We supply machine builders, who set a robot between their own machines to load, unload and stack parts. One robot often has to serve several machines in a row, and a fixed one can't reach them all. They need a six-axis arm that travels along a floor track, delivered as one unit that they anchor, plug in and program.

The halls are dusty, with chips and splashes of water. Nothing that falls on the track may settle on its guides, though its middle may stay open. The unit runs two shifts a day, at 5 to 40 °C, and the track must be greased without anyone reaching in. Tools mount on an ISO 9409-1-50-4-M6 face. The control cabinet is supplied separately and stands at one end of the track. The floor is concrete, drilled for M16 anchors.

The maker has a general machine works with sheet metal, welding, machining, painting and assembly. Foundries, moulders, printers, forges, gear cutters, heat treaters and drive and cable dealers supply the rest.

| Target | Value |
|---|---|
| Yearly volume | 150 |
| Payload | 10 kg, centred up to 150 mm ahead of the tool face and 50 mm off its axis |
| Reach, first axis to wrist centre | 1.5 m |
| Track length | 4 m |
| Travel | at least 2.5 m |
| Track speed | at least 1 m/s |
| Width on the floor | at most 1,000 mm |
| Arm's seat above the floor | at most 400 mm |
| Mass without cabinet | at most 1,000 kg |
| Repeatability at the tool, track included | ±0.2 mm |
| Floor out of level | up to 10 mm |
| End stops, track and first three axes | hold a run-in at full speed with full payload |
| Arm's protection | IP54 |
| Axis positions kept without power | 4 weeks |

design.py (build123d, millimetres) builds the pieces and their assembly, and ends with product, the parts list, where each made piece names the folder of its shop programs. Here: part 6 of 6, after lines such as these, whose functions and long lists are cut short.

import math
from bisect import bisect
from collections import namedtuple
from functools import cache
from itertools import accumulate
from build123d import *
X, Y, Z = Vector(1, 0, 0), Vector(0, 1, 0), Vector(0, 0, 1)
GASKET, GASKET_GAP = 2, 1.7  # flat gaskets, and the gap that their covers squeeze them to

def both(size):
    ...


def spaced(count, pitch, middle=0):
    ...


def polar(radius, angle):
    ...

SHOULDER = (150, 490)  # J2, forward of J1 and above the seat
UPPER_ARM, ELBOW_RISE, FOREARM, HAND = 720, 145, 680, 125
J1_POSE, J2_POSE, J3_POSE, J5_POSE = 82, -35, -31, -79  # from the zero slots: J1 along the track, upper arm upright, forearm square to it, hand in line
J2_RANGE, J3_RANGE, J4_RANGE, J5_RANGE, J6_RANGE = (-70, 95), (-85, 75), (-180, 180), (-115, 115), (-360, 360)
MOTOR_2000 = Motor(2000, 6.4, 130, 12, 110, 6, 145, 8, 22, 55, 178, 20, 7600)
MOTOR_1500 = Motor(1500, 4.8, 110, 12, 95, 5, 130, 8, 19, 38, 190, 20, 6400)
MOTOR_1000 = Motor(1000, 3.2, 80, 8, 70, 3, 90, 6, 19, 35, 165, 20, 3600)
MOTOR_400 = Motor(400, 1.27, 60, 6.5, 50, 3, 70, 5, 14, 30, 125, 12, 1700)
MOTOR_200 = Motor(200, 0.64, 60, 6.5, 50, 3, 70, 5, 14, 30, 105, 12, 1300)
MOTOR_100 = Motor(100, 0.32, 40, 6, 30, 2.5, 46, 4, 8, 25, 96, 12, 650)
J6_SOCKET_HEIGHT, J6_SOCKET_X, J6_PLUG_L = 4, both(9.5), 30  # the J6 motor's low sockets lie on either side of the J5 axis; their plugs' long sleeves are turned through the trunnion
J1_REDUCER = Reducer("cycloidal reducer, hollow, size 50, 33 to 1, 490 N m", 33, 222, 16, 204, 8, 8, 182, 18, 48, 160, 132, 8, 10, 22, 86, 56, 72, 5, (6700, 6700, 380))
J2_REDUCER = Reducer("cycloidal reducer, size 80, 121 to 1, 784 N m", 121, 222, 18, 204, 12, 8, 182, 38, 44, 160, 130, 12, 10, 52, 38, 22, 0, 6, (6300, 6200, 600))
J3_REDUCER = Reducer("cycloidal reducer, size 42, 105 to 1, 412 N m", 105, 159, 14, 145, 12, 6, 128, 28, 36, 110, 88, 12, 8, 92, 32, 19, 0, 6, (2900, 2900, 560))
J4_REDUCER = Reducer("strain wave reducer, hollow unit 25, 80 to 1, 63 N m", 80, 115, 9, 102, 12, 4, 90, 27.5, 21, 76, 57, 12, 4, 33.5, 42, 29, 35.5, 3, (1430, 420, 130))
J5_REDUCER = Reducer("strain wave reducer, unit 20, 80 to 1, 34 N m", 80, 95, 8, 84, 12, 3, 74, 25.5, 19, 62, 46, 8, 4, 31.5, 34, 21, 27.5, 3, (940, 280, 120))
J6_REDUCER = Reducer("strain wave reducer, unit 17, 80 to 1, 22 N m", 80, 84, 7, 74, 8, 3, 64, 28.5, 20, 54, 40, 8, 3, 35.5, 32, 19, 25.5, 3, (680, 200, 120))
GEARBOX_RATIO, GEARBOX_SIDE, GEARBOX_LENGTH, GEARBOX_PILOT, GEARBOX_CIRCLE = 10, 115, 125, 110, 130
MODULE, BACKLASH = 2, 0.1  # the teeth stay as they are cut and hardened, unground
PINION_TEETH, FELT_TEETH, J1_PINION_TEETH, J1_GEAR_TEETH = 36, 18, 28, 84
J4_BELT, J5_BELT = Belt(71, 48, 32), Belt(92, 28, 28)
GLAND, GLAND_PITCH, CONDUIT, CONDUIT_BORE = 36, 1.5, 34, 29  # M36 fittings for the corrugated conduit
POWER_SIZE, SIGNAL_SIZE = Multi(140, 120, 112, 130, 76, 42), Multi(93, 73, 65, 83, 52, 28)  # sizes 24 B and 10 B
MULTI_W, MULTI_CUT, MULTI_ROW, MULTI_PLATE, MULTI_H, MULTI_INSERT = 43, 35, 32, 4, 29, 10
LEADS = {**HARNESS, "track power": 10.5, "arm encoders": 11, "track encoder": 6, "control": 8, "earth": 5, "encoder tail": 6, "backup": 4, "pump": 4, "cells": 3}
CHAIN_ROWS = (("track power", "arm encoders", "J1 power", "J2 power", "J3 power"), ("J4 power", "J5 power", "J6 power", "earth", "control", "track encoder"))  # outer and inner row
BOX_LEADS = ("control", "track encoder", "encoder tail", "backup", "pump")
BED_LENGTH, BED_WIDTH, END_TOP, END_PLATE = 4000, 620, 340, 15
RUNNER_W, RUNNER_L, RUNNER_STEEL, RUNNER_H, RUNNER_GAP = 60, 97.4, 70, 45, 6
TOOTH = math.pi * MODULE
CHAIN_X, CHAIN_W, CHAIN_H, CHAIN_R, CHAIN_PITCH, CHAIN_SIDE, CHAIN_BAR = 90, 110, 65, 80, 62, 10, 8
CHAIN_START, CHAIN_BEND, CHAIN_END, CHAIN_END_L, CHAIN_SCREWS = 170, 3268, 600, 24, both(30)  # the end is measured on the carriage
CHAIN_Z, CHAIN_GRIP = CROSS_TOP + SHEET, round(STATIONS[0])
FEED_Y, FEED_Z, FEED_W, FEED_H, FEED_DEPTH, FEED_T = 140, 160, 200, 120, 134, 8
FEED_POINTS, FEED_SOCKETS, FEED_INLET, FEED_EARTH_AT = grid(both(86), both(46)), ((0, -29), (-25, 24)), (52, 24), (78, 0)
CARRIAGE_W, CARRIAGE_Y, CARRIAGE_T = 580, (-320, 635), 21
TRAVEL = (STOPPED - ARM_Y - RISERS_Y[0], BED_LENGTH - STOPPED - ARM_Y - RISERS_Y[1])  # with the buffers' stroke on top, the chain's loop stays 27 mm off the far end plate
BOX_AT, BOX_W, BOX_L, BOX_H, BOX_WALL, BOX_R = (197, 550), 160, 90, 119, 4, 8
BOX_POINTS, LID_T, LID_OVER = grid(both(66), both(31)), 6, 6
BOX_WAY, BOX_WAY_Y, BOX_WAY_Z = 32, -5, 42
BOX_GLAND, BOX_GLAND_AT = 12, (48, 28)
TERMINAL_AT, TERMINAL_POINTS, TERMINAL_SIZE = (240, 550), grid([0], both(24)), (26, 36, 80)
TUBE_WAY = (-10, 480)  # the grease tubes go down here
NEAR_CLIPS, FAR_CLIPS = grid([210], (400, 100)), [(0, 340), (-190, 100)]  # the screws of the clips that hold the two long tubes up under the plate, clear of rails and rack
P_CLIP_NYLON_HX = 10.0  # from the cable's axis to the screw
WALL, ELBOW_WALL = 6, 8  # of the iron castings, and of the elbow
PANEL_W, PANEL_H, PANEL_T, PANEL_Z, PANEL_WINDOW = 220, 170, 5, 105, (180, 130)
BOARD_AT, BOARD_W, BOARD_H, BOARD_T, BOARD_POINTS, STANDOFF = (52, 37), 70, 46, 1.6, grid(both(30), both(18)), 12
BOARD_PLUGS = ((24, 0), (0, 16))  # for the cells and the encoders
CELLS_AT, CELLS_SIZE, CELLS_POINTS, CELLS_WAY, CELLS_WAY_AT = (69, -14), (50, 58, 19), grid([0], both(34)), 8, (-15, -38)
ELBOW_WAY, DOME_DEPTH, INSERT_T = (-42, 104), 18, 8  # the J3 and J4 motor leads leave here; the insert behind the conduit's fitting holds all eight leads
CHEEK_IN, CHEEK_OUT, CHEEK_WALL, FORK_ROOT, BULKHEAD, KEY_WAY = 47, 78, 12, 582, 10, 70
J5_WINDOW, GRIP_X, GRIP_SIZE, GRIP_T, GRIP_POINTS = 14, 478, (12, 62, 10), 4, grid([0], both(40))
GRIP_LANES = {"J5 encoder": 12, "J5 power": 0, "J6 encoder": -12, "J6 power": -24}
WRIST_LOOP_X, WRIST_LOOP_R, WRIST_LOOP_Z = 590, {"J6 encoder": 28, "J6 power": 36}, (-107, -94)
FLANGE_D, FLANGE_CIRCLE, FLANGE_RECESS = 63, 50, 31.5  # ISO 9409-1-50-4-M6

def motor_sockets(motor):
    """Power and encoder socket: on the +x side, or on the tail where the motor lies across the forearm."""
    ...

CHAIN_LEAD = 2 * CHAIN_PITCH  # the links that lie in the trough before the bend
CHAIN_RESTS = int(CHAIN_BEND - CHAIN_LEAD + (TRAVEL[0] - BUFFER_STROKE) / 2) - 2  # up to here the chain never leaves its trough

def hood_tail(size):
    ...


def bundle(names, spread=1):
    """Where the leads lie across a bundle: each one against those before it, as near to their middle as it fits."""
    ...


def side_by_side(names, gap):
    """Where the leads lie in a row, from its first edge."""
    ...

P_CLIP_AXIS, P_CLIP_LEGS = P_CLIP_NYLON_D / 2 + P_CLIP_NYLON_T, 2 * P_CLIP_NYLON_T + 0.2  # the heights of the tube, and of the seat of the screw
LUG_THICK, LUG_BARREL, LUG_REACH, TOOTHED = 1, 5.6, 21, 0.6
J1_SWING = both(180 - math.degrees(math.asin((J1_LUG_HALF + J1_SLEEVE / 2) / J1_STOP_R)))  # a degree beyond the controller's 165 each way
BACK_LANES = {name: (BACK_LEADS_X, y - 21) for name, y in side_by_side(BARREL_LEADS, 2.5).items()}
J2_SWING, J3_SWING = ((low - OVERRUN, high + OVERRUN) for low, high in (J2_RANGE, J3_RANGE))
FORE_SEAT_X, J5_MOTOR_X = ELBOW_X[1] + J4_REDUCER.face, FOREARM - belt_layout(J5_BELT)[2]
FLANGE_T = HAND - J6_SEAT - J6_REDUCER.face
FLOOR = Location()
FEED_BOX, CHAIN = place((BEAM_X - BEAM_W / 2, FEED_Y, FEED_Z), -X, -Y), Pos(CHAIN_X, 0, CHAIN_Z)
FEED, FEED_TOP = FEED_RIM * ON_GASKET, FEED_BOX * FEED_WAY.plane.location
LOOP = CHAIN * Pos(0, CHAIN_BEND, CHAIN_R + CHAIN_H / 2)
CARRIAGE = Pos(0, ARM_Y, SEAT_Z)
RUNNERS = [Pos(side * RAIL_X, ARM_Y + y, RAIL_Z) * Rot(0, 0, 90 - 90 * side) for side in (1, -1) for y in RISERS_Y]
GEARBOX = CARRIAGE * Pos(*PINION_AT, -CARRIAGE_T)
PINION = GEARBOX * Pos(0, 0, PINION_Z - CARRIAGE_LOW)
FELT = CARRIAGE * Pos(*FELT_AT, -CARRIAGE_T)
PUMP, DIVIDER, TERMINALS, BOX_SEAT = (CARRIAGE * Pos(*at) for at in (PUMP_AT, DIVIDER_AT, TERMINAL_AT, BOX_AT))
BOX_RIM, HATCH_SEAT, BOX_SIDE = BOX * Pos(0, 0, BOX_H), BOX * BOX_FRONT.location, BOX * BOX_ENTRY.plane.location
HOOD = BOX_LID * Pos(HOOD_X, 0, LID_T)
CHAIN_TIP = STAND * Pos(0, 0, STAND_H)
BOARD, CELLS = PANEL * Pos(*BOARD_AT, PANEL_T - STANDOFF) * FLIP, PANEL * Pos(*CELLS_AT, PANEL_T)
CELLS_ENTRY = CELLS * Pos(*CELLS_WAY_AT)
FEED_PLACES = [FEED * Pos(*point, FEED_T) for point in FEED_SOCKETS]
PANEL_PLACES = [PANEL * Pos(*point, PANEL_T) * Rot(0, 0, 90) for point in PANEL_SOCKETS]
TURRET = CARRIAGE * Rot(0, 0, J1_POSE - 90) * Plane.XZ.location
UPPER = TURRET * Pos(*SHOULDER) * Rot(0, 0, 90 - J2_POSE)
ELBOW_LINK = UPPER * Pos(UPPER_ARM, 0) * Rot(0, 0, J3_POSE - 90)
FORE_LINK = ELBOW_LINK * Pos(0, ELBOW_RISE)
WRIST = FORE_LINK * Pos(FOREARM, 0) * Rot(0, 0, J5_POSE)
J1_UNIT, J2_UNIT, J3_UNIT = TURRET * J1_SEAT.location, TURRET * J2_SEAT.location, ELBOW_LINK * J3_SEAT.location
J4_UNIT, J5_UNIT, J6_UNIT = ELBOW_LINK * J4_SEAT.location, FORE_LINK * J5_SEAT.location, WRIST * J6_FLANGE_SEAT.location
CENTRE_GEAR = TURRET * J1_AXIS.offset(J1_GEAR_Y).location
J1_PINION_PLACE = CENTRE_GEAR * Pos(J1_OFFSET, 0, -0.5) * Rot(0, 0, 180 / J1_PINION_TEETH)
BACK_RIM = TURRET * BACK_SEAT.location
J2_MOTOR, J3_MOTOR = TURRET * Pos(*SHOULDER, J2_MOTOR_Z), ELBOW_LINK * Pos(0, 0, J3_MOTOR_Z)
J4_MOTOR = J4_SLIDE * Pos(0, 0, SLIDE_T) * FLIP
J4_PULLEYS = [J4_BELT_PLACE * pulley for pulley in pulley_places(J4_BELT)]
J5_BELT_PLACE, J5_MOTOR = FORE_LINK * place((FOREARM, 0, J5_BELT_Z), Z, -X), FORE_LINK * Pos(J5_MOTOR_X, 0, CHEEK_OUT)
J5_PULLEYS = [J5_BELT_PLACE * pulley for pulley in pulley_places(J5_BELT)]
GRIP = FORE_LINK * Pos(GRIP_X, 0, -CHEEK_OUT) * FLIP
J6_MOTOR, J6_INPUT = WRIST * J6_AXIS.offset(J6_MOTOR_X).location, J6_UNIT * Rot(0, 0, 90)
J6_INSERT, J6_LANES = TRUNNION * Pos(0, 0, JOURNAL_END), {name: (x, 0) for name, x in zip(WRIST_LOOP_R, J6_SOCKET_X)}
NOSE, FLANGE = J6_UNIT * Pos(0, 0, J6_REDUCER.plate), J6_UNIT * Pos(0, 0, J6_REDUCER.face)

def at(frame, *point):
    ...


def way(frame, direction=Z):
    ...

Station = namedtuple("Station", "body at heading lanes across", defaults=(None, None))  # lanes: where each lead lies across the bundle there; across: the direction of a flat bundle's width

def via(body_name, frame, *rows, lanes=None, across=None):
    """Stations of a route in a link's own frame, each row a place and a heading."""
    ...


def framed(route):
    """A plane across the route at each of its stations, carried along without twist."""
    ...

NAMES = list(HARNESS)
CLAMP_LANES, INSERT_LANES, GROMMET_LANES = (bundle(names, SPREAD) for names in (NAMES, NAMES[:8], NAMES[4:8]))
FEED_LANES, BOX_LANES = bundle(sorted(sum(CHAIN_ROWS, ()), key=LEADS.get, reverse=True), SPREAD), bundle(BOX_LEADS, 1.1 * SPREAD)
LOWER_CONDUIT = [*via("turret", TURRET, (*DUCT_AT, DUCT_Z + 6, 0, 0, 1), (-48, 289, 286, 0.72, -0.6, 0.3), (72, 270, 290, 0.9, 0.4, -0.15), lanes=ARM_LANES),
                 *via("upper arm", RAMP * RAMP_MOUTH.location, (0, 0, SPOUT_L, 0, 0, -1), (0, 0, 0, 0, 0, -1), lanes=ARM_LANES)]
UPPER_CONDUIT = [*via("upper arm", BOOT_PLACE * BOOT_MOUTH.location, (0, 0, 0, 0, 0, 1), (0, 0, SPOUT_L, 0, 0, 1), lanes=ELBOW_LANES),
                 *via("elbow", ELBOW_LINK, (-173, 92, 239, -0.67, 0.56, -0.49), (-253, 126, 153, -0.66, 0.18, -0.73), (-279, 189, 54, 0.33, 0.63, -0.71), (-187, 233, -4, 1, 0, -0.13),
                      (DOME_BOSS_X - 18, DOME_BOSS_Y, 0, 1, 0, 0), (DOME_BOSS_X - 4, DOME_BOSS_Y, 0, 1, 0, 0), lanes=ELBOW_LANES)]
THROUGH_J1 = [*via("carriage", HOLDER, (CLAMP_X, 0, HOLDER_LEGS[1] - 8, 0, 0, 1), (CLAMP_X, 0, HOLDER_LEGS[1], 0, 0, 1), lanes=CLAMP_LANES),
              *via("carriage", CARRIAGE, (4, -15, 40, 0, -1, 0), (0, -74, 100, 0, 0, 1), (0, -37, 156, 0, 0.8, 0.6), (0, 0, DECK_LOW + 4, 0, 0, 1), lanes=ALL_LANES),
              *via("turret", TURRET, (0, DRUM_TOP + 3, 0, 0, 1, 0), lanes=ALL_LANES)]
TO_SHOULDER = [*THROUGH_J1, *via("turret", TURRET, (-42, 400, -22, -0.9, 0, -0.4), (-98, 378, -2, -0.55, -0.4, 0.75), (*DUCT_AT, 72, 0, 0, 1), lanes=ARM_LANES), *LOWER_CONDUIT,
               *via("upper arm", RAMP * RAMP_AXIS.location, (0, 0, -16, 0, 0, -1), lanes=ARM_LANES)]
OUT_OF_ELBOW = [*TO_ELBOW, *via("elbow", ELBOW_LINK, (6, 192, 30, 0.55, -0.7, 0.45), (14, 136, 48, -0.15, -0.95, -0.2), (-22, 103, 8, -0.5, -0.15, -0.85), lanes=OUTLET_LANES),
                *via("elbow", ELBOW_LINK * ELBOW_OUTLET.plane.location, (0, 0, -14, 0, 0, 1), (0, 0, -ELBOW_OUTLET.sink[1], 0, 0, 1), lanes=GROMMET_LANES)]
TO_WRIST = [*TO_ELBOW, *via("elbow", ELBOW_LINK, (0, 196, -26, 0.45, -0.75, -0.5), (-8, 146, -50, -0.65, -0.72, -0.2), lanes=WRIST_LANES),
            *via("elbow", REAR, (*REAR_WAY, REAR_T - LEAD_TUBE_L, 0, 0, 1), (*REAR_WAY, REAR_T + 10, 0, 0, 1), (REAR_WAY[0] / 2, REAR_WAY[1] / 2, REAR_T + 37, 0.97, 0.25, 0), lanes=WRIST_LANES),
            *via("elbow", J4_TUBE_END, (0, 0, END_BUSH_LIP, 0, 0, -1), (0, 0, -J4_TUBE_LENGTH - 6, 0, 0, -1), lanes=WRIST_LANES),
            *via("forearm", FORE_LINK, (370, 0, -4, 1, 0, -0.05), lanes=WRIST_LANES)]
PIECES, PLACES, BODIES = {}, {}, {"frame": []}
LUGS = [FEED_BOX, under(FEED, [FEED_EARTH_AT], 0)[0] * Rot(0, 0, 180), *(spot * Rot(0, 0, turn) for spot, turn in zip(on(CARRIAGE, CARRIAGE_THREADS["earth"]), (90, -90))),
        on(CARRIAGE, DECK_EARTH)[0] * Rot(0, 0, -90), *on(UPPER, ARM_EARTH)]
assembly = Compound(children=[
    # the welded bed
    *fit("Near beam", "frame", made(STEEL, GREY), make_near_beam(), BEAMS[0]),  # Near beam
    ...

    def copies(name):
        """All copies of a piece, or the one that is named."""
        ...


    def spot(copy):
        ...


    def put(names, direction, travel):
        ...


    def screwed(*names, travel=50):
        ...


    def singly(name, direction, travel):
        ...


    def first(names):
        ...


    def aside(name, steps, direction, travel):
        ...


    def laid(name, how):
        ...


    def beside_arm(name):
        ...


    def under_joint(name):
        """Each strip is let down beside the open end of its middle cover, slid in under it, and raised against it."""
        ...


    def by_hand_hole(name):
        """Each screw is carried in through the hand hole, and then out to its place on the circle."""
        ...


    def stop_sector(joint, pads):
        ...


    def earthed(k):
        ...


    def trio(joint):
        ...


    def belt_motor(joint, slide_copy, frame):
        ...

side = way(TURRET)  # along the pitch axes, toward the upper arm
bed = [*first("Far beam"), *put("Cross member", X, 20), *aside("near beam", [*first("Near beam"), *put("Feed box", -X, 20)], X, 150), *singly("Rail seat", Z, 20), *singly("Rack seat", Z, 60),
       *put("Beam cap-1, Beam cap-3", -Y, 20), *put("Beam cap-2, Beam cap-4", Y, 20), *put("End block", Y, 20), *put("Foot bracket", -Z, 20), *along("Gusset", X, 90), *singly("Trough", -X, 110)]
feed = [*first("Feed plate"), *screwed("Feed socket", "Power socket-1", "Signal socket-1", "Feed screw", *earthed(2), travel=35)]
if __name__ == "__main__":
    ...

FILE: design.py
    carriage = [*first("Carriage plate"), *put("Base dowel, Base diamond pin", Z, 40),
                *aside("track drive", [*first("Drive plate"), *put("Gearbox case, Gearbox output, Gearbox input", Z, 100), *screwed("Gearbox screw"), *put("Track pinion", -Z, 60),
                                       *put("Pinion washer", -Z, 10), *screwed("Pinion screw")], -Z, 140),
                *screwed("Drive washer", "Drive screw", "Push block", "Push block screw", "Push nut", "Push screw"), *put("Felt axle, Felt gear", -Z, 30), *screwed("Tube clip", "Tube clip screw")]
    shoulder = [*first("Turret"), *put("J1 seal", -Z, 60), *aside("J1 stop", [*first("J1 stop pin"), *put("J1 stop sleeve", Z, 70)], -Z, 70), *screwed("J1 stop screw", travel=70),
                *aside("J1 gear", [*first(trio("J1")), *laid("J1 O-ring", "opened"), *screwed("J1 pin"), *put("Centre gear", Z, 20), *screwed("Centre gear screw")], -Z, 50), *screwed("J1 case screw"),
                *aside("base", [*first("Base"), *screwed("J1 output O-ring", "Drain plug")], -Z, 60), *screwed("J1 output screw", "J1 tube O-ring"), *put("J1 cable tube", -Z, 140),
                *screwed("J1 tube screw", *earthed(5), "Turret grease plug", "Barrel grease plug", "J1 motor O-ring", "J2 motor O-ring"),
                *aside("J1 drive", [*first("J1 motor, J1 rotor"), *put("J1 pinion", -Z, 40), *screwed("J1 pinion washer", "J1 pinion screw")], Z, 60), *screwed("J1 motor screw"),
                *aside("J2 gear", [*first(trio("J2")), *laid("J2 O-ring", "opened"), *screwed("J2 pin")], side, 60), *screwed("J2 case screw"), *stop_sector("J2", "Stop pad"),
                *put("J2 motor, J2 rotor", -side, 150), *screwed("J2 motor screw", "J2 input screw"),
                *aside("upper arm", [*first("Upper arm"), *screwed("Hub O-ring", "Arm plug", "Hub drain plug")], side, 50), *screwed("J2 output washer", "J2 output screw", *earthed(6))]
    ahead = way(ELBOW_LINK, X)

    elbow = [*first("Elbow"), *aside("J3 gear", [*first(trio("J3")), *laid("J3 O-ring", "opened"), *screwed("J3 pin")], side, 100), *screwed("J3 case screw", "Elbow grease plug", "J3 motor O-ring"),
             *stop_sector("J3", "Elbow stop pad"), *put("J3 motor, J3 rotor", -side, 110), *screwed("J3 motor screw"), *screwed("J3 input screw", travel=110),
             *aside("J4 gear", [*first(trio("J4")), *screwed("J4 pin"), *put("Drive tube", -ahead, 20), *screwed("Drive tube screw", "Tube guard", travel=190), *screwed("Tube guard screw", "J4 key"),
                                *put("J4 driven pulley", -ahead, 30), *screwed("J4 rim screw"), *put("J4 inner ring, J4 outer ring", -ahead, 15)], ahead, 230), *screwed("J4 case screw", "Rear plate pin", "Rear diamond pin"),
             *laid("J4 belt", "wound"), *aside("rear plate", [*first("Rear plate"), *put("J4 cable tube, Lead tube", ahead, 25), *screwed("End bush"), *put("Wave washer", ahead, 280)], -ahead, 280), *screwed("Rear plate screw", "Rear cap", "Rear cap screw"),
             *aside("J4 drive", belt_motor("J4", "Motor slide-1", J4_MOTOR), -ahead, 40), *screwed("J4 slide screw", "Sight plug", "Grommet"), *put("Elbow insert", -ahead, 50), *screwed("Elbow fitting")]
    down = way(WRIST, X)
    wrist = [*aside("forearm", [*first("Forearm"), *put("Tube bush", -ahead, 40)], ahead, 50), *by_hand_hole("J4 output screw"), *screwed("Hand hole plug"), *put("Bulkhead plug", ahead, 20), *put("Wrist", ahead, 130),
             *aside("J5 gear", [*first(trio("J5")), *screwed("J5 pin")], side, 60),
             *screwed("J5 case screw"), *screwed("J5 output screw", travel=130), *put("Trunnion", -side, 45), *screwed("Trunnion screw"), *put("J5 inner ring, J5 outer ring", -side, 25),
             *put("J5 wave washer", -side, 15), *put("J5 circlip", -side, 15),
             *put("J5 driven pulley", side, 10), *screwed("J5 pulley screw"), *aside("J5 drive", belt_motor("J5", "Motor slide-2", J5_MOTOR), side, 130), *laid("J5 belt", "wound"),
             *screwed("J5 slide screw", "J5 motor plug"), *put("J6 motor, J6 rotor", -down, 130), *screwed("J6 motor screw", travel=70), *screwed("J6 motor plug", "Trunnion insert", "Lead clamp", "Lead clamp screw", travel=70),
             *aside("J6 gear", [*first(trio("J6")), *screwed("J6 pin"), *put("J6 hub", -down, 10), *screwed("J6 hub screw")], down, 60), *screwed("J6 set screw", "Wrist plug"), *put("Nose cap", down, 25), *screwed("Nose screw"),
             *put("Tool flange", down, 10), *screwed("Flange screw")]
    panel = [*first("Connector plate"), *put("Standoff", Y, 15),
             *screwed("Power socket-2", "Signal socket-2", "Socket screw", "Battery board", "Board screw", "Battery grommet", "Battery pack", "Battery screw", "Harness bracket", "Bracket screw", "Harness clamp")]
    covers = [*screwed("Turret fitting"), *laid("Barrel gasket", "opened"), *screwed("Barrel cover", travel=110), *screwed("Barrel cover screw"),
              *screwed("Shoulder gasket", "Shoulder cover", "Shoulder cover screw", "Shoulder boot", "Shoulder boot screw", "Arm gasket", "Arm cover", "Arm cover screw",
                       "Cap gasket", "Elbow cap", "Elbow cap screw", "Conduit boot", "Boot screw", "Conduit clip", "Forearm gasket", "Forearm cover", "Forearm cover screw", "Tail cap", "Tail screw"),
              *screwed("J1 motor plug", "J2 motor plug", "J3 motor plug", "J4 motor plug", "Panel gasket", travel=10), *aside("connector plate", panel, Y, 130), *screwed("Plate screw"),
              *screwed("Battery gasket", "Battery lid", "Battery lid screw", travel=30), *beside_arm("Eye bolt")]
    order = [*first("Floor plate"), *screwed("Stud"), *put("Lock nut", Z, 110), *put("Levelling nut", Z, 70), *aside("bed", bed, Z, 60), *screwed("Jack screw", travel=90), *screwed("Clamp nut"),
             *screwed("Rail", "Rail screw"), *singly("Rack", Z, 30), *screwed("Rack screw", "Rack guard", "Guard screw"), *put("Switch flag", Z, 70), *screwed("Flag screw", travel=35),
             *screwed(*earthed(1), "Feed gasket", travel=150), *screwed("Feed entry"), *aside("feed plate", feed, -X, 40), *screwed("Feed tie screw", travel=155),
             *put("Chain run", Z, 100), *screwed("Fixed end screw", travel=80), *put("Chain bend", Z, 100),
             *put("Ball block-2, Ball block-4", Y, 1280), *put("Ball block-1, Ball block-3", -Y, 1830), *screwed("Riser", "Block screw"), *put("Striker", Z, 70), *screwed("Striker screw", travel=75),
             *put("Near end plate", -Y, 20), *put("Far end plate", Y, 20), *screwed("Near end bolt", "Far end bolt"), *put("Stop block", Z, 50), *screwed("Stop screw", "Buffer", "Splice plate", "Splice screw"),
             *aside("carriage", carriage, Z, 100), *screwed("Riser screw"),
             {"put": copies("Middle cover"), "path": [[0, -1120, 0], [0, 0, 150]]}, *under_joint("Joint strip"), *put("Long cover", Z, 150), *put("Short cover", Z, 150), *screwed("Cover screw"),
             *put("Track motor, Track rotor", Z, 50), *screwed("Track motor screw", "Track motor plug"),
             *screwed("Lubricator", "Distributor", "Terminal block", "Fitting screw", *earthed(3), *earthed(4), "Chain block", "Chain end"), *screwed("Overtravel switch", "Switch nut", travel=110),
             *screwed("Moving end screw", "Box gasket-1", travel=120), *aside("junction box", [*first("Junction box"), *put("Box gusset", -X, 10)], Z, 120),
             *screwed("Box grommet", "Box gland", "Hatch gasket", "Box hatch", "Hatch screw", "Box gasket-2", "Box lid"),
             *screwed("Lid screw", travel=150), *screwed("Tool connector", "Connector screw"),
             *aside("arm", [*shoulder, *aside("elbow", elbow, -side, 50), *screwed("J3 output washer", "J3 output screw"), *wrist, *covers], Z, 40),
             *beside_arm("Base washer"), *beside_arm("Base bolt"), *screwed("Power plug", "Signal plug")]

    # Fillet welds, MAG; the trough is stitch welded to the cross members.
    beam_of = lambda copy: "Near beam-1" if spot(copy).position.X > 0 else "Far beam-1"
    welds = [[beam_of(copy), copy] for name in ("Beam cap", "Rail seat", "Rack seat", "Foot bracket", "Gusset") for copy in copies(name)]
    welds += [[cross, beam] for cross in copies("Cross member") for beam in ("Near beam-1", "Far beam-1")]
    welds += [[gusset, f"Foot bracket-{k // 2 + 1}"] for k, gusset in enumerate(copies("Gusset"))]
    welds += [[f"Trough-{k + 1}", f"Cross member-{2 * k + n}"] for k in (0, 1) for n in (1, 2, 3)]
    welds += [["End block-1", "Beam cap-2"], ["End block-2", "Beam cap-4"], ["Feed box-1", "Near beam-1"], ["Box gusset-1", "Junction box-1"]] + [[f"Rack seat-{1 + k // 2}", cross] for k, cross in enumerate(copies("Cross member")[:4])]
    pressed = [[copy, "Carriage plate-1"] for copy in ("Base dowel-1", "Base diamond pin-1")] + [[copy, "Connector plate-1"] for copy in copies("Standoff")]
    pressed += [[f"J{k} pin-1", f"J{k} output-1"] for k in range(1, 7)] + [[copy, "Elbow-1"] for copy in ("Rear plate pin-1", "Rear diamond pin-1", "Grommet-1", "Elbow insert-1", "Sight plug-1")]
    pressed += [[copy, f"{joint} case-1"] for joint in ("J2", "J3") for copy in copies(f"{joint} stop dowel")]
    pressed += [["J1 seal-1", "Turret-1"], ["J4 inner ring-1", "Drive tube-1"], ["J5 inner ring-1", "Trunnion-1"], ["Trunnion insert-1", "Trunnion-1"], ["End bush-1", "J4 cable tube-1"],
                ["Bulkhead plug-1", "Forearm-1"], ["Hand hole plug-1", "Forearm-1"],
                ["Harness clamp-1", "Harness bracket-1"], ["Box grommet-1", "Junction box-1"], ["Feed entry-1", "Feed box-1"], ["Battery grommet-1", "Connector plate-1"],
                ["J1 stop sleeve-1", "J1 stop pin-1"]]
    glued = [["J4 cable tube-1", "Rear plate-1"], ["Lead tube-1", "Rear plate-1"]] + [[copy, f"Middle cover-{1 + k // 2}"] for k, copy in enumerate(copies("Joint strip"))]
    clamped = [["Conduit clip-1", "Conduit boot-1"], ["Conduit clip-2", "Shoulder boot-1"]]

    def hinge(name, parent, child, frame, limits=None, pose=0, turn=1):
        return {"name": name, "type": "hinge", "on": parent, "moves": child, "at": frame.position, "axis": way(frame) * turn, **({"range": [v - pose for v in limits]} if limits else {})}

    def geared(follower, driver, ratio, between, bought=True):
        return {"follows": follower, "drive": driver, "ratio": ratio, "between": [f"{name}-1" for name in between], **({"unit": True} if bought else {})}

    def drive(joint, name, motor, ratio, efficiency, speed, limit):
        """What the motor gives through its gearing, up to the reducer's own rated and peak torque."""
        torque = motor.torque * ratio * efficiency
        return {"joint": joint, "by": [f"{name} motor-1", f"{name} rotor-1"], "rated": int(min(torque, limit[0])), "peak": int(min(3 * torque, limit[1])), "speed": speed, "brake": True}

    def back(route):
        return [station._replace(heading=-station.heading) for station in route[::-1]]

    def in_lane(route, lane):
        """The route shifted sideways."""
        return [station._replace(at=plane.from_local_coords(lane)) for station, plane in zip(route, framed(route))]

    def strand(name, route):
        """The way of one lead in the bundle that follows the route."""
        return [station._replace(at=plane.from_local_coords(station.lanes[name])) for station, plane in zip(route, framed(route))]

    def through(body_name, frame, lane, wall):
        """Out through one hole of a cable entry."""
        return via(body_name, frame, (*lane, -wall, 0, 0, 1), (*lane, 2, 0, 0, 1))

    def plugged(body_name, copy, d, coming=None, radius=0):
        """Into the tail of a plug of size d; with coming, by a quarter turn from that heading."""
        tail, out = at(spot(copy), 0, 0, 1.2 * d), way(spot(copy))
        return [*([Station(body_name, tail + (out - coming) * radius, coming)] if radius else []), Station(body_name, tail, -out)]

    def cable(d, finish, *routes):
        return {"d": d, "finish": finish, "through": [list(station[:3]) for route in routes for station in route]}

    def lead(name, *routes):
        return cable(LEADS[name], POWER if "power" in name else EARTH_WIRE if "earth" in name else SIGNAL, *routes)

    POWER, SIGNAL, EARTH_WIRE, SLEEVE, TUBING = "black rubber", "grey rubber", "#9cb83c rubber", "#2a2426 rubber", "white plastic"
    middle = CHAIN_Z + CHAIN_H / 2
    resting = via("frame", FLOOR, (CHAIN_X, CHAIN_START + 40, middle, 0, 1, 0), (CHAIN_X, CHAIN_RESTS, middle, 0, 1, 0))
    turning = via("chain bend", LOOP, (0, -CHAIN_LEAD, -CHAIN_R, 0, 1, 0), (0, 0, -CHAIN_R, 0, 1, 0), (0, CHAIN_R, 0, 0, 0, 1), (0, 0, CHAIN_R, 0, -1, 0))
    rising = via("carriage", CHAIN_TIP, *((0, y, CHAIN_H / 2, 0, -1, 0) for y in both(-CHAIN_END_L / 2)))
    chain_lanes = {name: (x - CHAIN_W / 2 + CHAIN_SIDE + 1, row) for names, row in zip(CHAIN_ROWS, (10, -10)) for name, x in side_by_side(names, 1.5).items()}
    power_lanes = bundle([name for name in NAMES if "power" in name] + ["earth"])
    terminal = lambda name: via("carriage", TERMINALS, (-TERMINAL_SIZE[0] / 2, -BOX_LANES[name][0], BOX_WAY_Z - BOX_LANES[name][1], -1, 0, 0))
    out_of_box = lambda name: terminal(name) + through("carriage", BOX_SIDE, BOX_LANES[name], BOX_WALL)
    to_terminal = lambda y, z: via("carriage", TERMINALS, (-TERMINAL_SIZE[0] / 2, y, z, 1, 0, 0))
    into_hood = lambda copy, size, lane=(0, 0): via("carriage", spot(copy), (*lane, hood_tail(size), 0, 0, -1))
    from_lug = lambda body_name, k: via(body_name, LUGS[k], (LUG_REACH, 0, LUG_BARREL / 2 + 0.2, 1, 0, 0))
    down_tube = via("carriage", DIVIDER, (0, -14, 22, 0, -1, 0)) + via("carriage", CARRIAGE, (*TUBE_WAY, -2, 0, 0, -1), (*TUBE_WAY, -12, 0, 0, -1))
    block = lambda k: via("carriage", RUNNERS[k], (0, RUNNER_L / 2 * (1, -1, -1, 1)[k], 36, 0, (-1, 1, 1, -1)[k], 0))
    crossing = lambda y: via("carriage", CARRIAGE, (TUBE_WAY[0] + 24, y, -26, 1, 0, 0), (156, y, -26, 1, 0, 0))
    clipped = lambda screws: via("carriage", CARRIAGE, *((x - P_CLIP_NYLON_HX, y, -CARRIAGE_T - P_CLIP_AXIS, 0, -1, 0) for x, y in screws))

    def along_chain(name):
        """From the back of its socket in the feed box, where it is stripped to its cores, up through the entry and the trough's floor, and along the chain."""
        u, v = FEED_LANES[name]
        socket = (FEED_INLET if name == "track power" else (FEED_SOCKETS[0][0] + 34 + u, FEED_SOCKETS[0][1]) if "power" in name or name == "earth" else (FEED_SOCKETS[1][0] + 16 + u / 2, FEED_SOCKETS[1][1] - 10))
        inside = via("frame", FEED, (*socket, FEED_T - MULTI_INSERT, 0, 0, -1))
        entry, run = through("frame", FEED_TOP, (u, v), BOX_WALL), in_lane(resting + turning + rising, chain_lanes[name])
        heading = (run[0].at - entry[1].at).project_to_plane(Plane.XY).normalized()
        return inside + entry + [Station("frame", entry[1].at + (heading + Z) * 42, heading)] + run

    def dipping(route):
        """On from the chain's end, and down toward the junction box's entry."""
        return [*route, Station("carriage", route[-1].at + Vector(1, -28, -5), Vector(0.1, -1, -0.2).normalized())]

    def from_base(name, route):
        """From the back of one of the base's sockets, along the route."""
        u, v = CLAMP_LANES[name]
        return via("carriage", PANEL_PLACES["encoder" in name], (v * (1.4 if "encoder" in name else 2), -0.5 * u, -MULTI_INSERT, 0, 0, -1)) + strand(name, route)

    def out_of_turret(name, *rows):
        x, y = BACK_LANES[name]
        inside = via("turret", TURRET, (36, SHOULDER[1] - y - 20, 0.4 * y, 0.7, 0.7, 0))
        return from_base(name, THROUGH_J1) + inside + through("turret", BACK_RIM, (x, y), WALL) + via("turret", TURRET, *rows)

    def through_grip(name):
        """Along the forearm, and out through its hole in the clamp."""
        y = GRIP_LANES[name]
        return from_base(name, TO_WRIST) + via("forearm", FORE_LINK, (GRIP_X - 42, 0.8 * y, -18, 1, y / 100, -0.45)) + through("forearm", GRIP, (0, -y), GRIP_SIZE[2])

    def turned_back(start, end):
        """A half turn under the cover, from the clamp to the tail of the J5 motor."""
        run, low = Vector(J5_MOTOR_X - GRIP_X, end - start), -CHEEK_OUT - GRIP_T + 2
        return via("forearm", FORE_LINK, (GRIP_X + run.X / 2, start + run.Y / 2, low - run.length / 2, *run), (J5_MOTOR_X, end, low, 0, 0, 1))

    def wrist_loop(name):
        """From the clamp, once round under the cover, and in through the trunnion."""
        r, (low, high), y = WRIST_LOOP_R[name], WRIST_LOOP_Z, GRIP_LANES[name]
        turn = [(WRIST_LOOP_X + u, v, low + (high - low) * k / 4, -v, u, 0) for k, (u, v) in enumerate(polar(r, 90 * k - 90) for k in range(5))]
        return (via("forearm", FORE_LINK, (GRIP_X + 23, y, -103, 1, 0, -0.06), *turn, (FOREARM - 34, 1 - r / 2, high - 6, 1, 0.4, 0))
                + back(through("wrist", J6_INSERT, J6_LANES[name], INSERT_T)))

    motor_leads = [
        lead("J1 power", out_of_turret("J1 power", (76, 472, -205, 0, -0.1, -1)), plugged("turret", "J1 motor plug-2", 20, way(TURRET, -X), 38)),
        lead("J1 encoder", out_of_turret("J1 encoder", (72, 522, -203, 0, 0, -1)), plugged("turret", "J1 motor plug-1", 20, way(TURRET, -X), 36)),
        lead("J2 power", out_of_turret("J2 power", (80, 446, -118, 0.35, -0.75, -0.55), (107, 389, -140, 0.1, -1, 0), (128, 353, -111, 0.6, 0, 0.8)), plugged("turret", "J2 motor plug-2", 20)),
        lead("J2 encoder", out_of_turret("J2 encoder", (76, 478, -140, 0.2, -0.3, -1), (150, 396, -170, 0.3, -1, 0)), plugged("turret", "J2 motor plug-1", 20, side, 22)),
    ]
    for kind, n, shift in (("power", 2, 5), ("encoder", 1, -5)):
        motor_leads += [
            lead(f"J3 {kind}", from_base(f"J3 {kind}", OUT_OF_ELBOW), via("elbow", ELBOW_LINK, (-15, 62 - shift, -232 + shift, 0.2, -0.6, -0.8), (0, -30, -277 + shift, 0, -1, 0), (0, -131 + shift, -200 + 3 * shift, 0, -0.2, 1)),
                 plugged("elbow", f"J3 motor plug-{n}", 20)),
            lead(f"J4 {kind}", from_base(f"J4 {kind}", OUT_OF_ELBOW), via("elbow", ELBOW_LINK, (-85, 104 + shift, -122, -1, 0, 0), (-196 + 2.6 * shift, 126, -84, -0.3, 0.55, 0.8)), plugged("elbow", f"J4 motor plug-{n}", 12, side, 26)),
            lead(f"J5 {kind}", through_grip(f"J5 {kind}"), turned_back(GRIP_LANES[f"J5 {kind}"], motor_sockets(MOTOR_200).points[2 - n][1]), plugged("forearm", f"J5 motor plug-{n}", 12)),
            lead(f"J6 {kind}", through_grip(f"J6 {kind}"), wrist_loop(f"J6 {kind}"), via("wrist", spot(f"J6 motor plug-{n}"), (0, 0, J6_PLUG_L, 0, 0, -1))),
        ]

    # Supply, all from the controller's cabinet, which is left out; it holds the fuses and the main switch, and its cables end at the three sockets of the feed box.
    #   Motor power: seven servo drives on 3 x 220 V, 7 kVA. Track and J1 9 A (27 peak), J2 12 A (36), J3 6 A (18), J4 2.8 A (8.4), J5 1.7 A (5), J6 1 A (3).
    #     Feed socket (40 A) -> chain -> track motor. Power socket -> one chain lead a motor -> power plug of the base -> one lead a motor. J1, J2 and J3 have the 40 A poles.
    #     No power lead is cut on the carriage. They are screened TPE robot cable for 90 C and 360 degrees of twist a metre: 2.5 mm2 to J2, 1.5 mm2 to J1 and the track, 1 mm2 to J3, 0.5 mm2 to the wrist.
    #     The twist of J4 is taken by 0.92 m between the elbow's insert and the forearm's clamp, and the swing of J5 by the loop under the far cover.
    #   Earth: 6 mm2 from the feed box's power socket -> chain -> earth screw of the carriage, and from a second screw beside it -> earth pole of the base's power plug; it passes no terminal.
    #     2.5 mm2 from the sockets' earth poles to a screw of its own on bed, feed plate, base and upper arm; the other links by the earth core of their motors, whose seats are bare.
    #   Brakes: 24 V, 4.5 A in all, one relay a drive, a pair in each motor's power lead, on the 10 A poles. They fall in when the current stops.
    #   Encoders: 5 V, 0.15 A each, from their drives, serial on a screened pair: signal socket -> chain -> signal plug of the base -> one lead a motor; for the track, chain -> terminal block -> motor.
    #   Encoder backup: 3.6 V, 0.35 mA, battery pack, outside the connector plate -> battery board -> signal socket of the base -> a pair in each encoder lead; the seventh pair goes on by the signal plug and the terminal block to the track motor.
    #   Control: 24 V, 2 A, signal socket -> chain -> terminal block: grease pump (0.2 A, an output; its level switch, an input), tool connector (1 A), and the two switches. The junction box holds nothing above 24 V.
    #   Stop circuit: one switch over a flag means the last 250 mm, where more than 400 mm/s trips the cabinet's emergency stop; its edge is also the datum that the track is homed on.
    #     Both over a flag, 20 mm before the buffers, trip it at any speed. It takes the torque off all seven drives and drops the brakes.
    cables = [
        *(lead(name, along_chain(name), into_hood("Power plug-1", POWER_SIZE, lane)) for name, lane in power_lanes.items() if name != "earth"),
        lead("arm encoders", along_chain("arm encoders"), into_hood("Signal plug-1", SIGNAL_SIZE, (2, 0))),
        lead("track power", along_chain("track power"), via("carriage", CARRIAGE, (34, 490, 112, -0.45, -0.75, 0.5)), plugged("carriage", "Track motor plug-2", 20, Z, 46)),
        *(lead(name, dipping(along_chain(name)), back(out_of_box(name))) for name in BOX_LEADS[:2]),
        *(cable(CHAIN_H - 1, "black plastic", in_lane(stretch, (x, 0))) for stretch in ([resting[1], turning[0]], [turning[-1], rising[0]]) for x in spaced(3, (CHAIN_W - CHAIN_H) / 2)),
        lead("encoder tail", out_of_box("encoder tail"), via("carriage", CARRIAGE, (40, 528, 38, -1, -0.3, 0.1), (-6, 486, 130, -0.1, -0.3, 1)), plugged("carriage", "Track motor plug-1", 20, Z, 52)),
        lead("backup", out_of_box("backup"), via("carriage", CARRIAGE, (50, 510, 36, -0.6, -0.8, 0), (12, 420, 86, -0.1, -0.85, 0.5)), into_hood("Signal plug-1", SIGNAL_SIZE, (-6, 0))),
        lead("pump", out_of_box("pump"), via("carriage", CARRIAGE, (10, 570, 36, -1, 0.1, 0)), via("carriage", PUMP, (34, -12, 30, -0.94, 0.33, 0))),
        cable(4, SIGNAL, via("carriage", spot("Overtravel switch-1"), (0, 0, 10, 0, 0, 1), (14, 34, 40, 0.5, 0.85, 0)), via("carriage", spot("Box gland-1"), (0, 0, 24, 0, 0, -1), (0, 0, -8, 0, 0, -1)),
              via("carriage", TERMINALS, (BOX_AT[0] + BOX_GLAND_AT[0] - TERMINAL_AT[0], -TERMINAL_SIZE[1] / 2, BOX_GLAND_AT[1] + GASKET_GAP, 0, 1, 0))),
        cable(4, SIGNAL, via("carriage", spot("Overtravel switch-2"), (0, 0, 10, 0, 0, 1)), to_terminal(13, 62)),
        cable(6, SIGNAL, back(to_terminal(0, 74)), via("carriage", HOOD, (0, 0, -LID_T, 0, 0, 1), (0, 0, 0, 0, 0, 1))),
        cable(LEADS["cells"], "red rubber", via("carriage", CELLS, (CELLS_WAY_AT[0], -CELLS_SIZE[1] / 2, 11, 0, -1, 0)), back(through("carriage", CELLS_ENTRY, (0, 0), PANEL_T)),
              via("carriage", CELLS, (-6, 6, -48, 0.25, 1, 0)), via("carriage", BOARD, (*BOARD_PLUGS[0], BOARD_T, 0, 0, -1))),
        cable(4, SIGNAL, via("carriage", BOARD, (*BOARD_PLUGS[1], BOARD_T, 0, 0, 1), (-28, 4, 26, -1, -0.4, 0)), via("carriage", PANEL_PLACES[1], (26, -10, -MULTI_INSERT, 0, 0, 1))),
        *motor_leads,
        # earth: bed, feed plate, carriage, base and upper arm
        cable(3.6, EARTH_WIRE, from_lug("frame", 0), via("frame", FEED_BOX, (56, -20, 50, 0, -0.2, 1)), via("frame", FEED_PLACES[0], (52, -10, -MULTI_INSERT, 0, 0, 1))),
        cable(3.6, EARTH_WIRE, from_lug("frame", 1), via("frame", FEED, (36, -8, -22, -0.4, -0.6, -0.6)), via("frame", FEED_PLACES[0], (44, -4, -MULTI_INSERT, 0, 0, 1))),
        lead("earth", along_chain("earth"), back(from_lug("carriage", 2))),
        lead("earth", from_lug("carriage", 3), into_hood("Power plug-1", POWER_SIZE, power_lanes["earth"])),
        cable(3.6, EARTH_WIRE, from_lug("carriage", 4), via("carriage", CARRIAGE, (18, 112, 188, 0.4, 0.75, -0.55)), via("carriage", PANEL_PLACES[0], (50, 0, -MULTI_INSERT, 0, 0, 1))),
        lead("arm earth", from_base("arm earth", TO_SHOULDER), via("upper arm", UPPER, (134, 12, 170, 0.2, 1, -0.1), (112, 26, 168, -1, -0.1, 0)), back(from_lug("upper arm", 5))),
        cable(CONDUIT, SLEEVE, LOWER_CONDUIT),
        cable(CONDUIT, SLEEVE, UPPER_CONDUIT),
        # grease: pump to distributor, and from there to the felt gear and the four ball blocks
        cable(6, TUBING, via("carriage", PUMP, (34, 12, 16, 0.94, 0.33, 0), (74, 12, 16, 1, -0.3, 0)), via("carriage", DIVIDER, (0, 14, 16, 0, -1, 0))),
        cable(4, TUBING, via("carriage", DIVIDER, (-14, -14, 14, 0, -1, 0)), via("carriage", CARRIAGE, (-20, 430, 30, 0, -1, 0)), via("carriage", FELT, (22, 12, CARRIAGE_T + 22, -0.85, -0.5, 0), (0, 0, CARRIAGE_T, 0, 0, -1))),
        cable(4, TUBING, in_lane(down_tube, (3, -4)), crossing(TUBE_WAY[1] - 6), clipped(NEAR_CLIPS), block(0)),
        cable(4, TUBING, in_lane(down_tube, (3, 4)), crossing(TUBE_WAY[1] + 6), via("carriage", CARRIAGE, (215, 484, -56, 0.9, 0, -0.4)), block(1)),
        cable(4, TUBING, in_lane(down_tube, (-3, -4)), via("carriage", CARRIAGE, (-13, 450, -38, 0, -1, 0)), clipped(FAR_CLIPS), block(2)),
        cable(4, TUBING, in_lane(down_tube, (-3, 4)), via("carriage", CARRIAGE, (-50, 484, -56, -1, 0, 0), (-205, 484, -60, -1, 0, 0)), block(3)),
    ]

    product = {
        "name": "Six-axis arm on a floor track",
        "yearly": 150,
        "pieces": PIECES,
        "bodies": BODIES,
        "joins": [[*pair, how] for how, pairs in (("weld", welds), ("press", pressed), ("glue", glued), ("clamp", clamped)) for pair in pairs],

        "joints": [
            {"name": "track", "type": "slide", "on": "frame", "moves": "carriage", "at": CARRIAGE.position, "axis": Y, "range": TRAVEL},
            hinge("J1", "carriage", "turret", CENTRE_GEAR, J1_SWING, J1_POSE),
            hinge("J2", "turret", "upper arm", J2_UNIT, J2_SWING, J2_POSE, -1),
            hinge("J3", "upper arm", "elbow", J3_UNIT, J3_SWING, J3_POSE),
            hinge("J4", "elbow", "forearm", J4_UNIT, J4_RANGE),
            hinge("J5", "forearm", "wrist", WRIST, J5_RANGE, J5_POSE),
            hinge("J6", "wrist", "flange", FLANGE, J6_RANGE),
            {"name": "chain bend", "type": "slide", "on": "frame", "moves": "chain bend", "at": LOOP.position, "axis": Y, "range": [end / 2 for end in TRAVEL], "lifts_off": True},
            hinge("pinion", "carriage", "pinion", PINION),
            hinge("track rotor", "carriage", "track rotor", GEARBOX),
            hinge("felt gear", "carriage", "felt gear", FELT),
            hinge("centre gear", "turret", "centre gear", CENTRE_GEAR),
            hinge("J1 rotor", "turret", "J1 rotor", J1_PINION_PLACE),
            hinge("J2 rotor", "turret", "J2 rotor", J2_MOTOR, turn=-1),
            hinge("J3 rotor", "elbow", "J3 rotor", J3_MOTOR),
            hinge("drive tube", "elbow", "drive tube", J4_PULLEYS[0]),
            hinge("J4 rotor", "elbow", "J4 rotor", J4_PULLEYS[1]),
            hinge("J5 input", "forearm", "J5 input", J5_PULLEYS[0]),
            hinge("J5 rotor", "forearm", "J5 rotor", J5_PULLEYS[1]),
            hinge("J6 rotor", "wrist", "J6 rotor", J6_MOTOR),
        ],
        # At each end of the track both strikers meet their buffers. The ranges run to the stops; the controller's limits lie before them.
        "stops": [{"joint": joint, "at": end - pose, "between": [first_copy, other]} for joint, ends, pose, firsts, others in (
            ("track", TRAVEL, 0, ("Striker-1", "Striker-2"), ("Buffer-2", "Buffer-4")),
            ("J1", J1_SWING, J1_POSE, ("J1 stop sleeve-1",) * 2, ("Base-1",) * 2),
            ("J2", J2_SWING, J2_POSE, ("Stop pad-1", "Stop pad-2"), ("Upper arm-1",) * 2),
            ("J3", J3_SWING, J3_POSE, ("Elbow stop pad-1", "Elbow stop pad-2"), ("Upper arm-1",) * 2)) for end, first_copy, other in zip(ends, firsts, others)],
        "couples": [
            {"follows": "pinion", "drive": "track", "ratio": 360 / (PINION_TEETH * TOOTH), "between": ["Track pinion-1", "Rack-3"]},
            {"follows": "felt gear", "drive": "track", "ratio": 360 / (FELT_TEETH * TOOTH), "between": ["Felt gear-1", "Rack-3"]},
            {"follows": "chain bend", "drive": "track", "ratio": 0.5, "cable": True},
            geared("track rotor", "pinion", GEARBOX_RATIO, ("Gearbox input", "Gearbox output")),
            geared("centre gear", "J1", J1_REDUCER.ratio, ("J1 input", "J1 output")),
            geared("J1 rotor", "centre gear", -J1_GEAR_TEETH / J1_PINION_TEETH, ("J1 pinion", "Centre gear"), False),
            geared("J2 rotor", "J2", J2_REDUCER.ratio, ("J2 input", "J2 output")),
            geared("J3 rotor", "J3", -J3_REDUCER.ratio, ("J3 input", "J3 output")),
            geared("drive tube", "J4", -J4_REDUCER.ratio, ("J4 input", "J4 output")),
            {"follows": "J4 rotor", "drive": "drive tube", "between": ["J4 motor pulley-1", "J4 driven pulley-1"], "belt": "J4 belt-1"},
            geared("J5 input", "J5", -J5_REDUCER.ratio, ("J5 input", "J5 output")),
            {"follows": "J5 rotor", "drive": "J5 input", "between": ["J5 motor pulley-1", "J5 driven pulley-1"], "belt": "J5 belt-1"},
            geared("J6 rotor", "J6", -J6_REDUCER.ratio, ("J6 input", "J6 output")),
        ],
        "drives": [
            drive("track", "Track", MOTOR_1500, GEARBOX_RATIO * 2000 / (MODULE * PINION_TEETH), 0.94, 1100, (2500, 5000)),
            drive("J1", "J1", MOTOR_1500, J1_REDUCER.ratio * J1_GEAR_TEETH / J1_PINION_TEETH, 0.82, 190, (490, 1225)),
            drive("J2", "J2", MOTOR_2000, J2_REDUCER.ratio, 0.85, 173, (784, 1960)),
            drive("J3", "J3", MOTOR_1000, J3_REDUCER.ratio, 0.85, 223, (412, 1029)),
            drive("J4", "J4", MOTOR_400, J4_REDUCER.ratio * J4_BELT.driven / J4_BELT.driver, 0.68, 250, (63, 137)),
            drive("J5", "J5", MOTOR_200, J5_REDUCER.ratio, 0.68, 270, (34, 74)),
            drive("J6", "J6", MOTOR_100, J6_REDUCER.ratio, 0.7, 336, (22, 43)),
        ],
        "tools": [{"on": "Tool flange-1", "at": at(FLANGE, 0, 0, FLANGE_T), "payload_kg": 10}],
        "cables": cables,
        "order": order,
        "show": [
            {"move": {"track": -1000, "J1": -20, "J2": 55, "J3": 10, "J5": 35}, "seconds": 1.8},
            {"move": {"J2": 75, "J3": 5, "J5": 58, "J6": 90}, "seconds": 0.7},
            {"move": {"J2": 30, "J3": 25, "J5": 20}, "seconds": 0.7},
            {"move": {"track": 700, "J1": -170, "J4": 90, "J6": -120}, "seconds": 2},
            {"move": {"J2": 70, "J3": 10, "J4": 0, "J5": 48}, "seconds": 0.8},
            {"move": {"track": 0, "J1": 0, "J2": 0, "J3": 0, "J5": 0, "J6": 0}, "seconds": 1.5},
        ],
        "stands": False,
        "mounted": copies("Floor plate"),  # by two M16 anchors each, which the customer sets
        "spec": {"size": [BED_LENGTH, None, None], "grams": 740000, "mates": [["Tool flange-1", f"PCD {FLANGE_CIRCLE}"]]},
    }
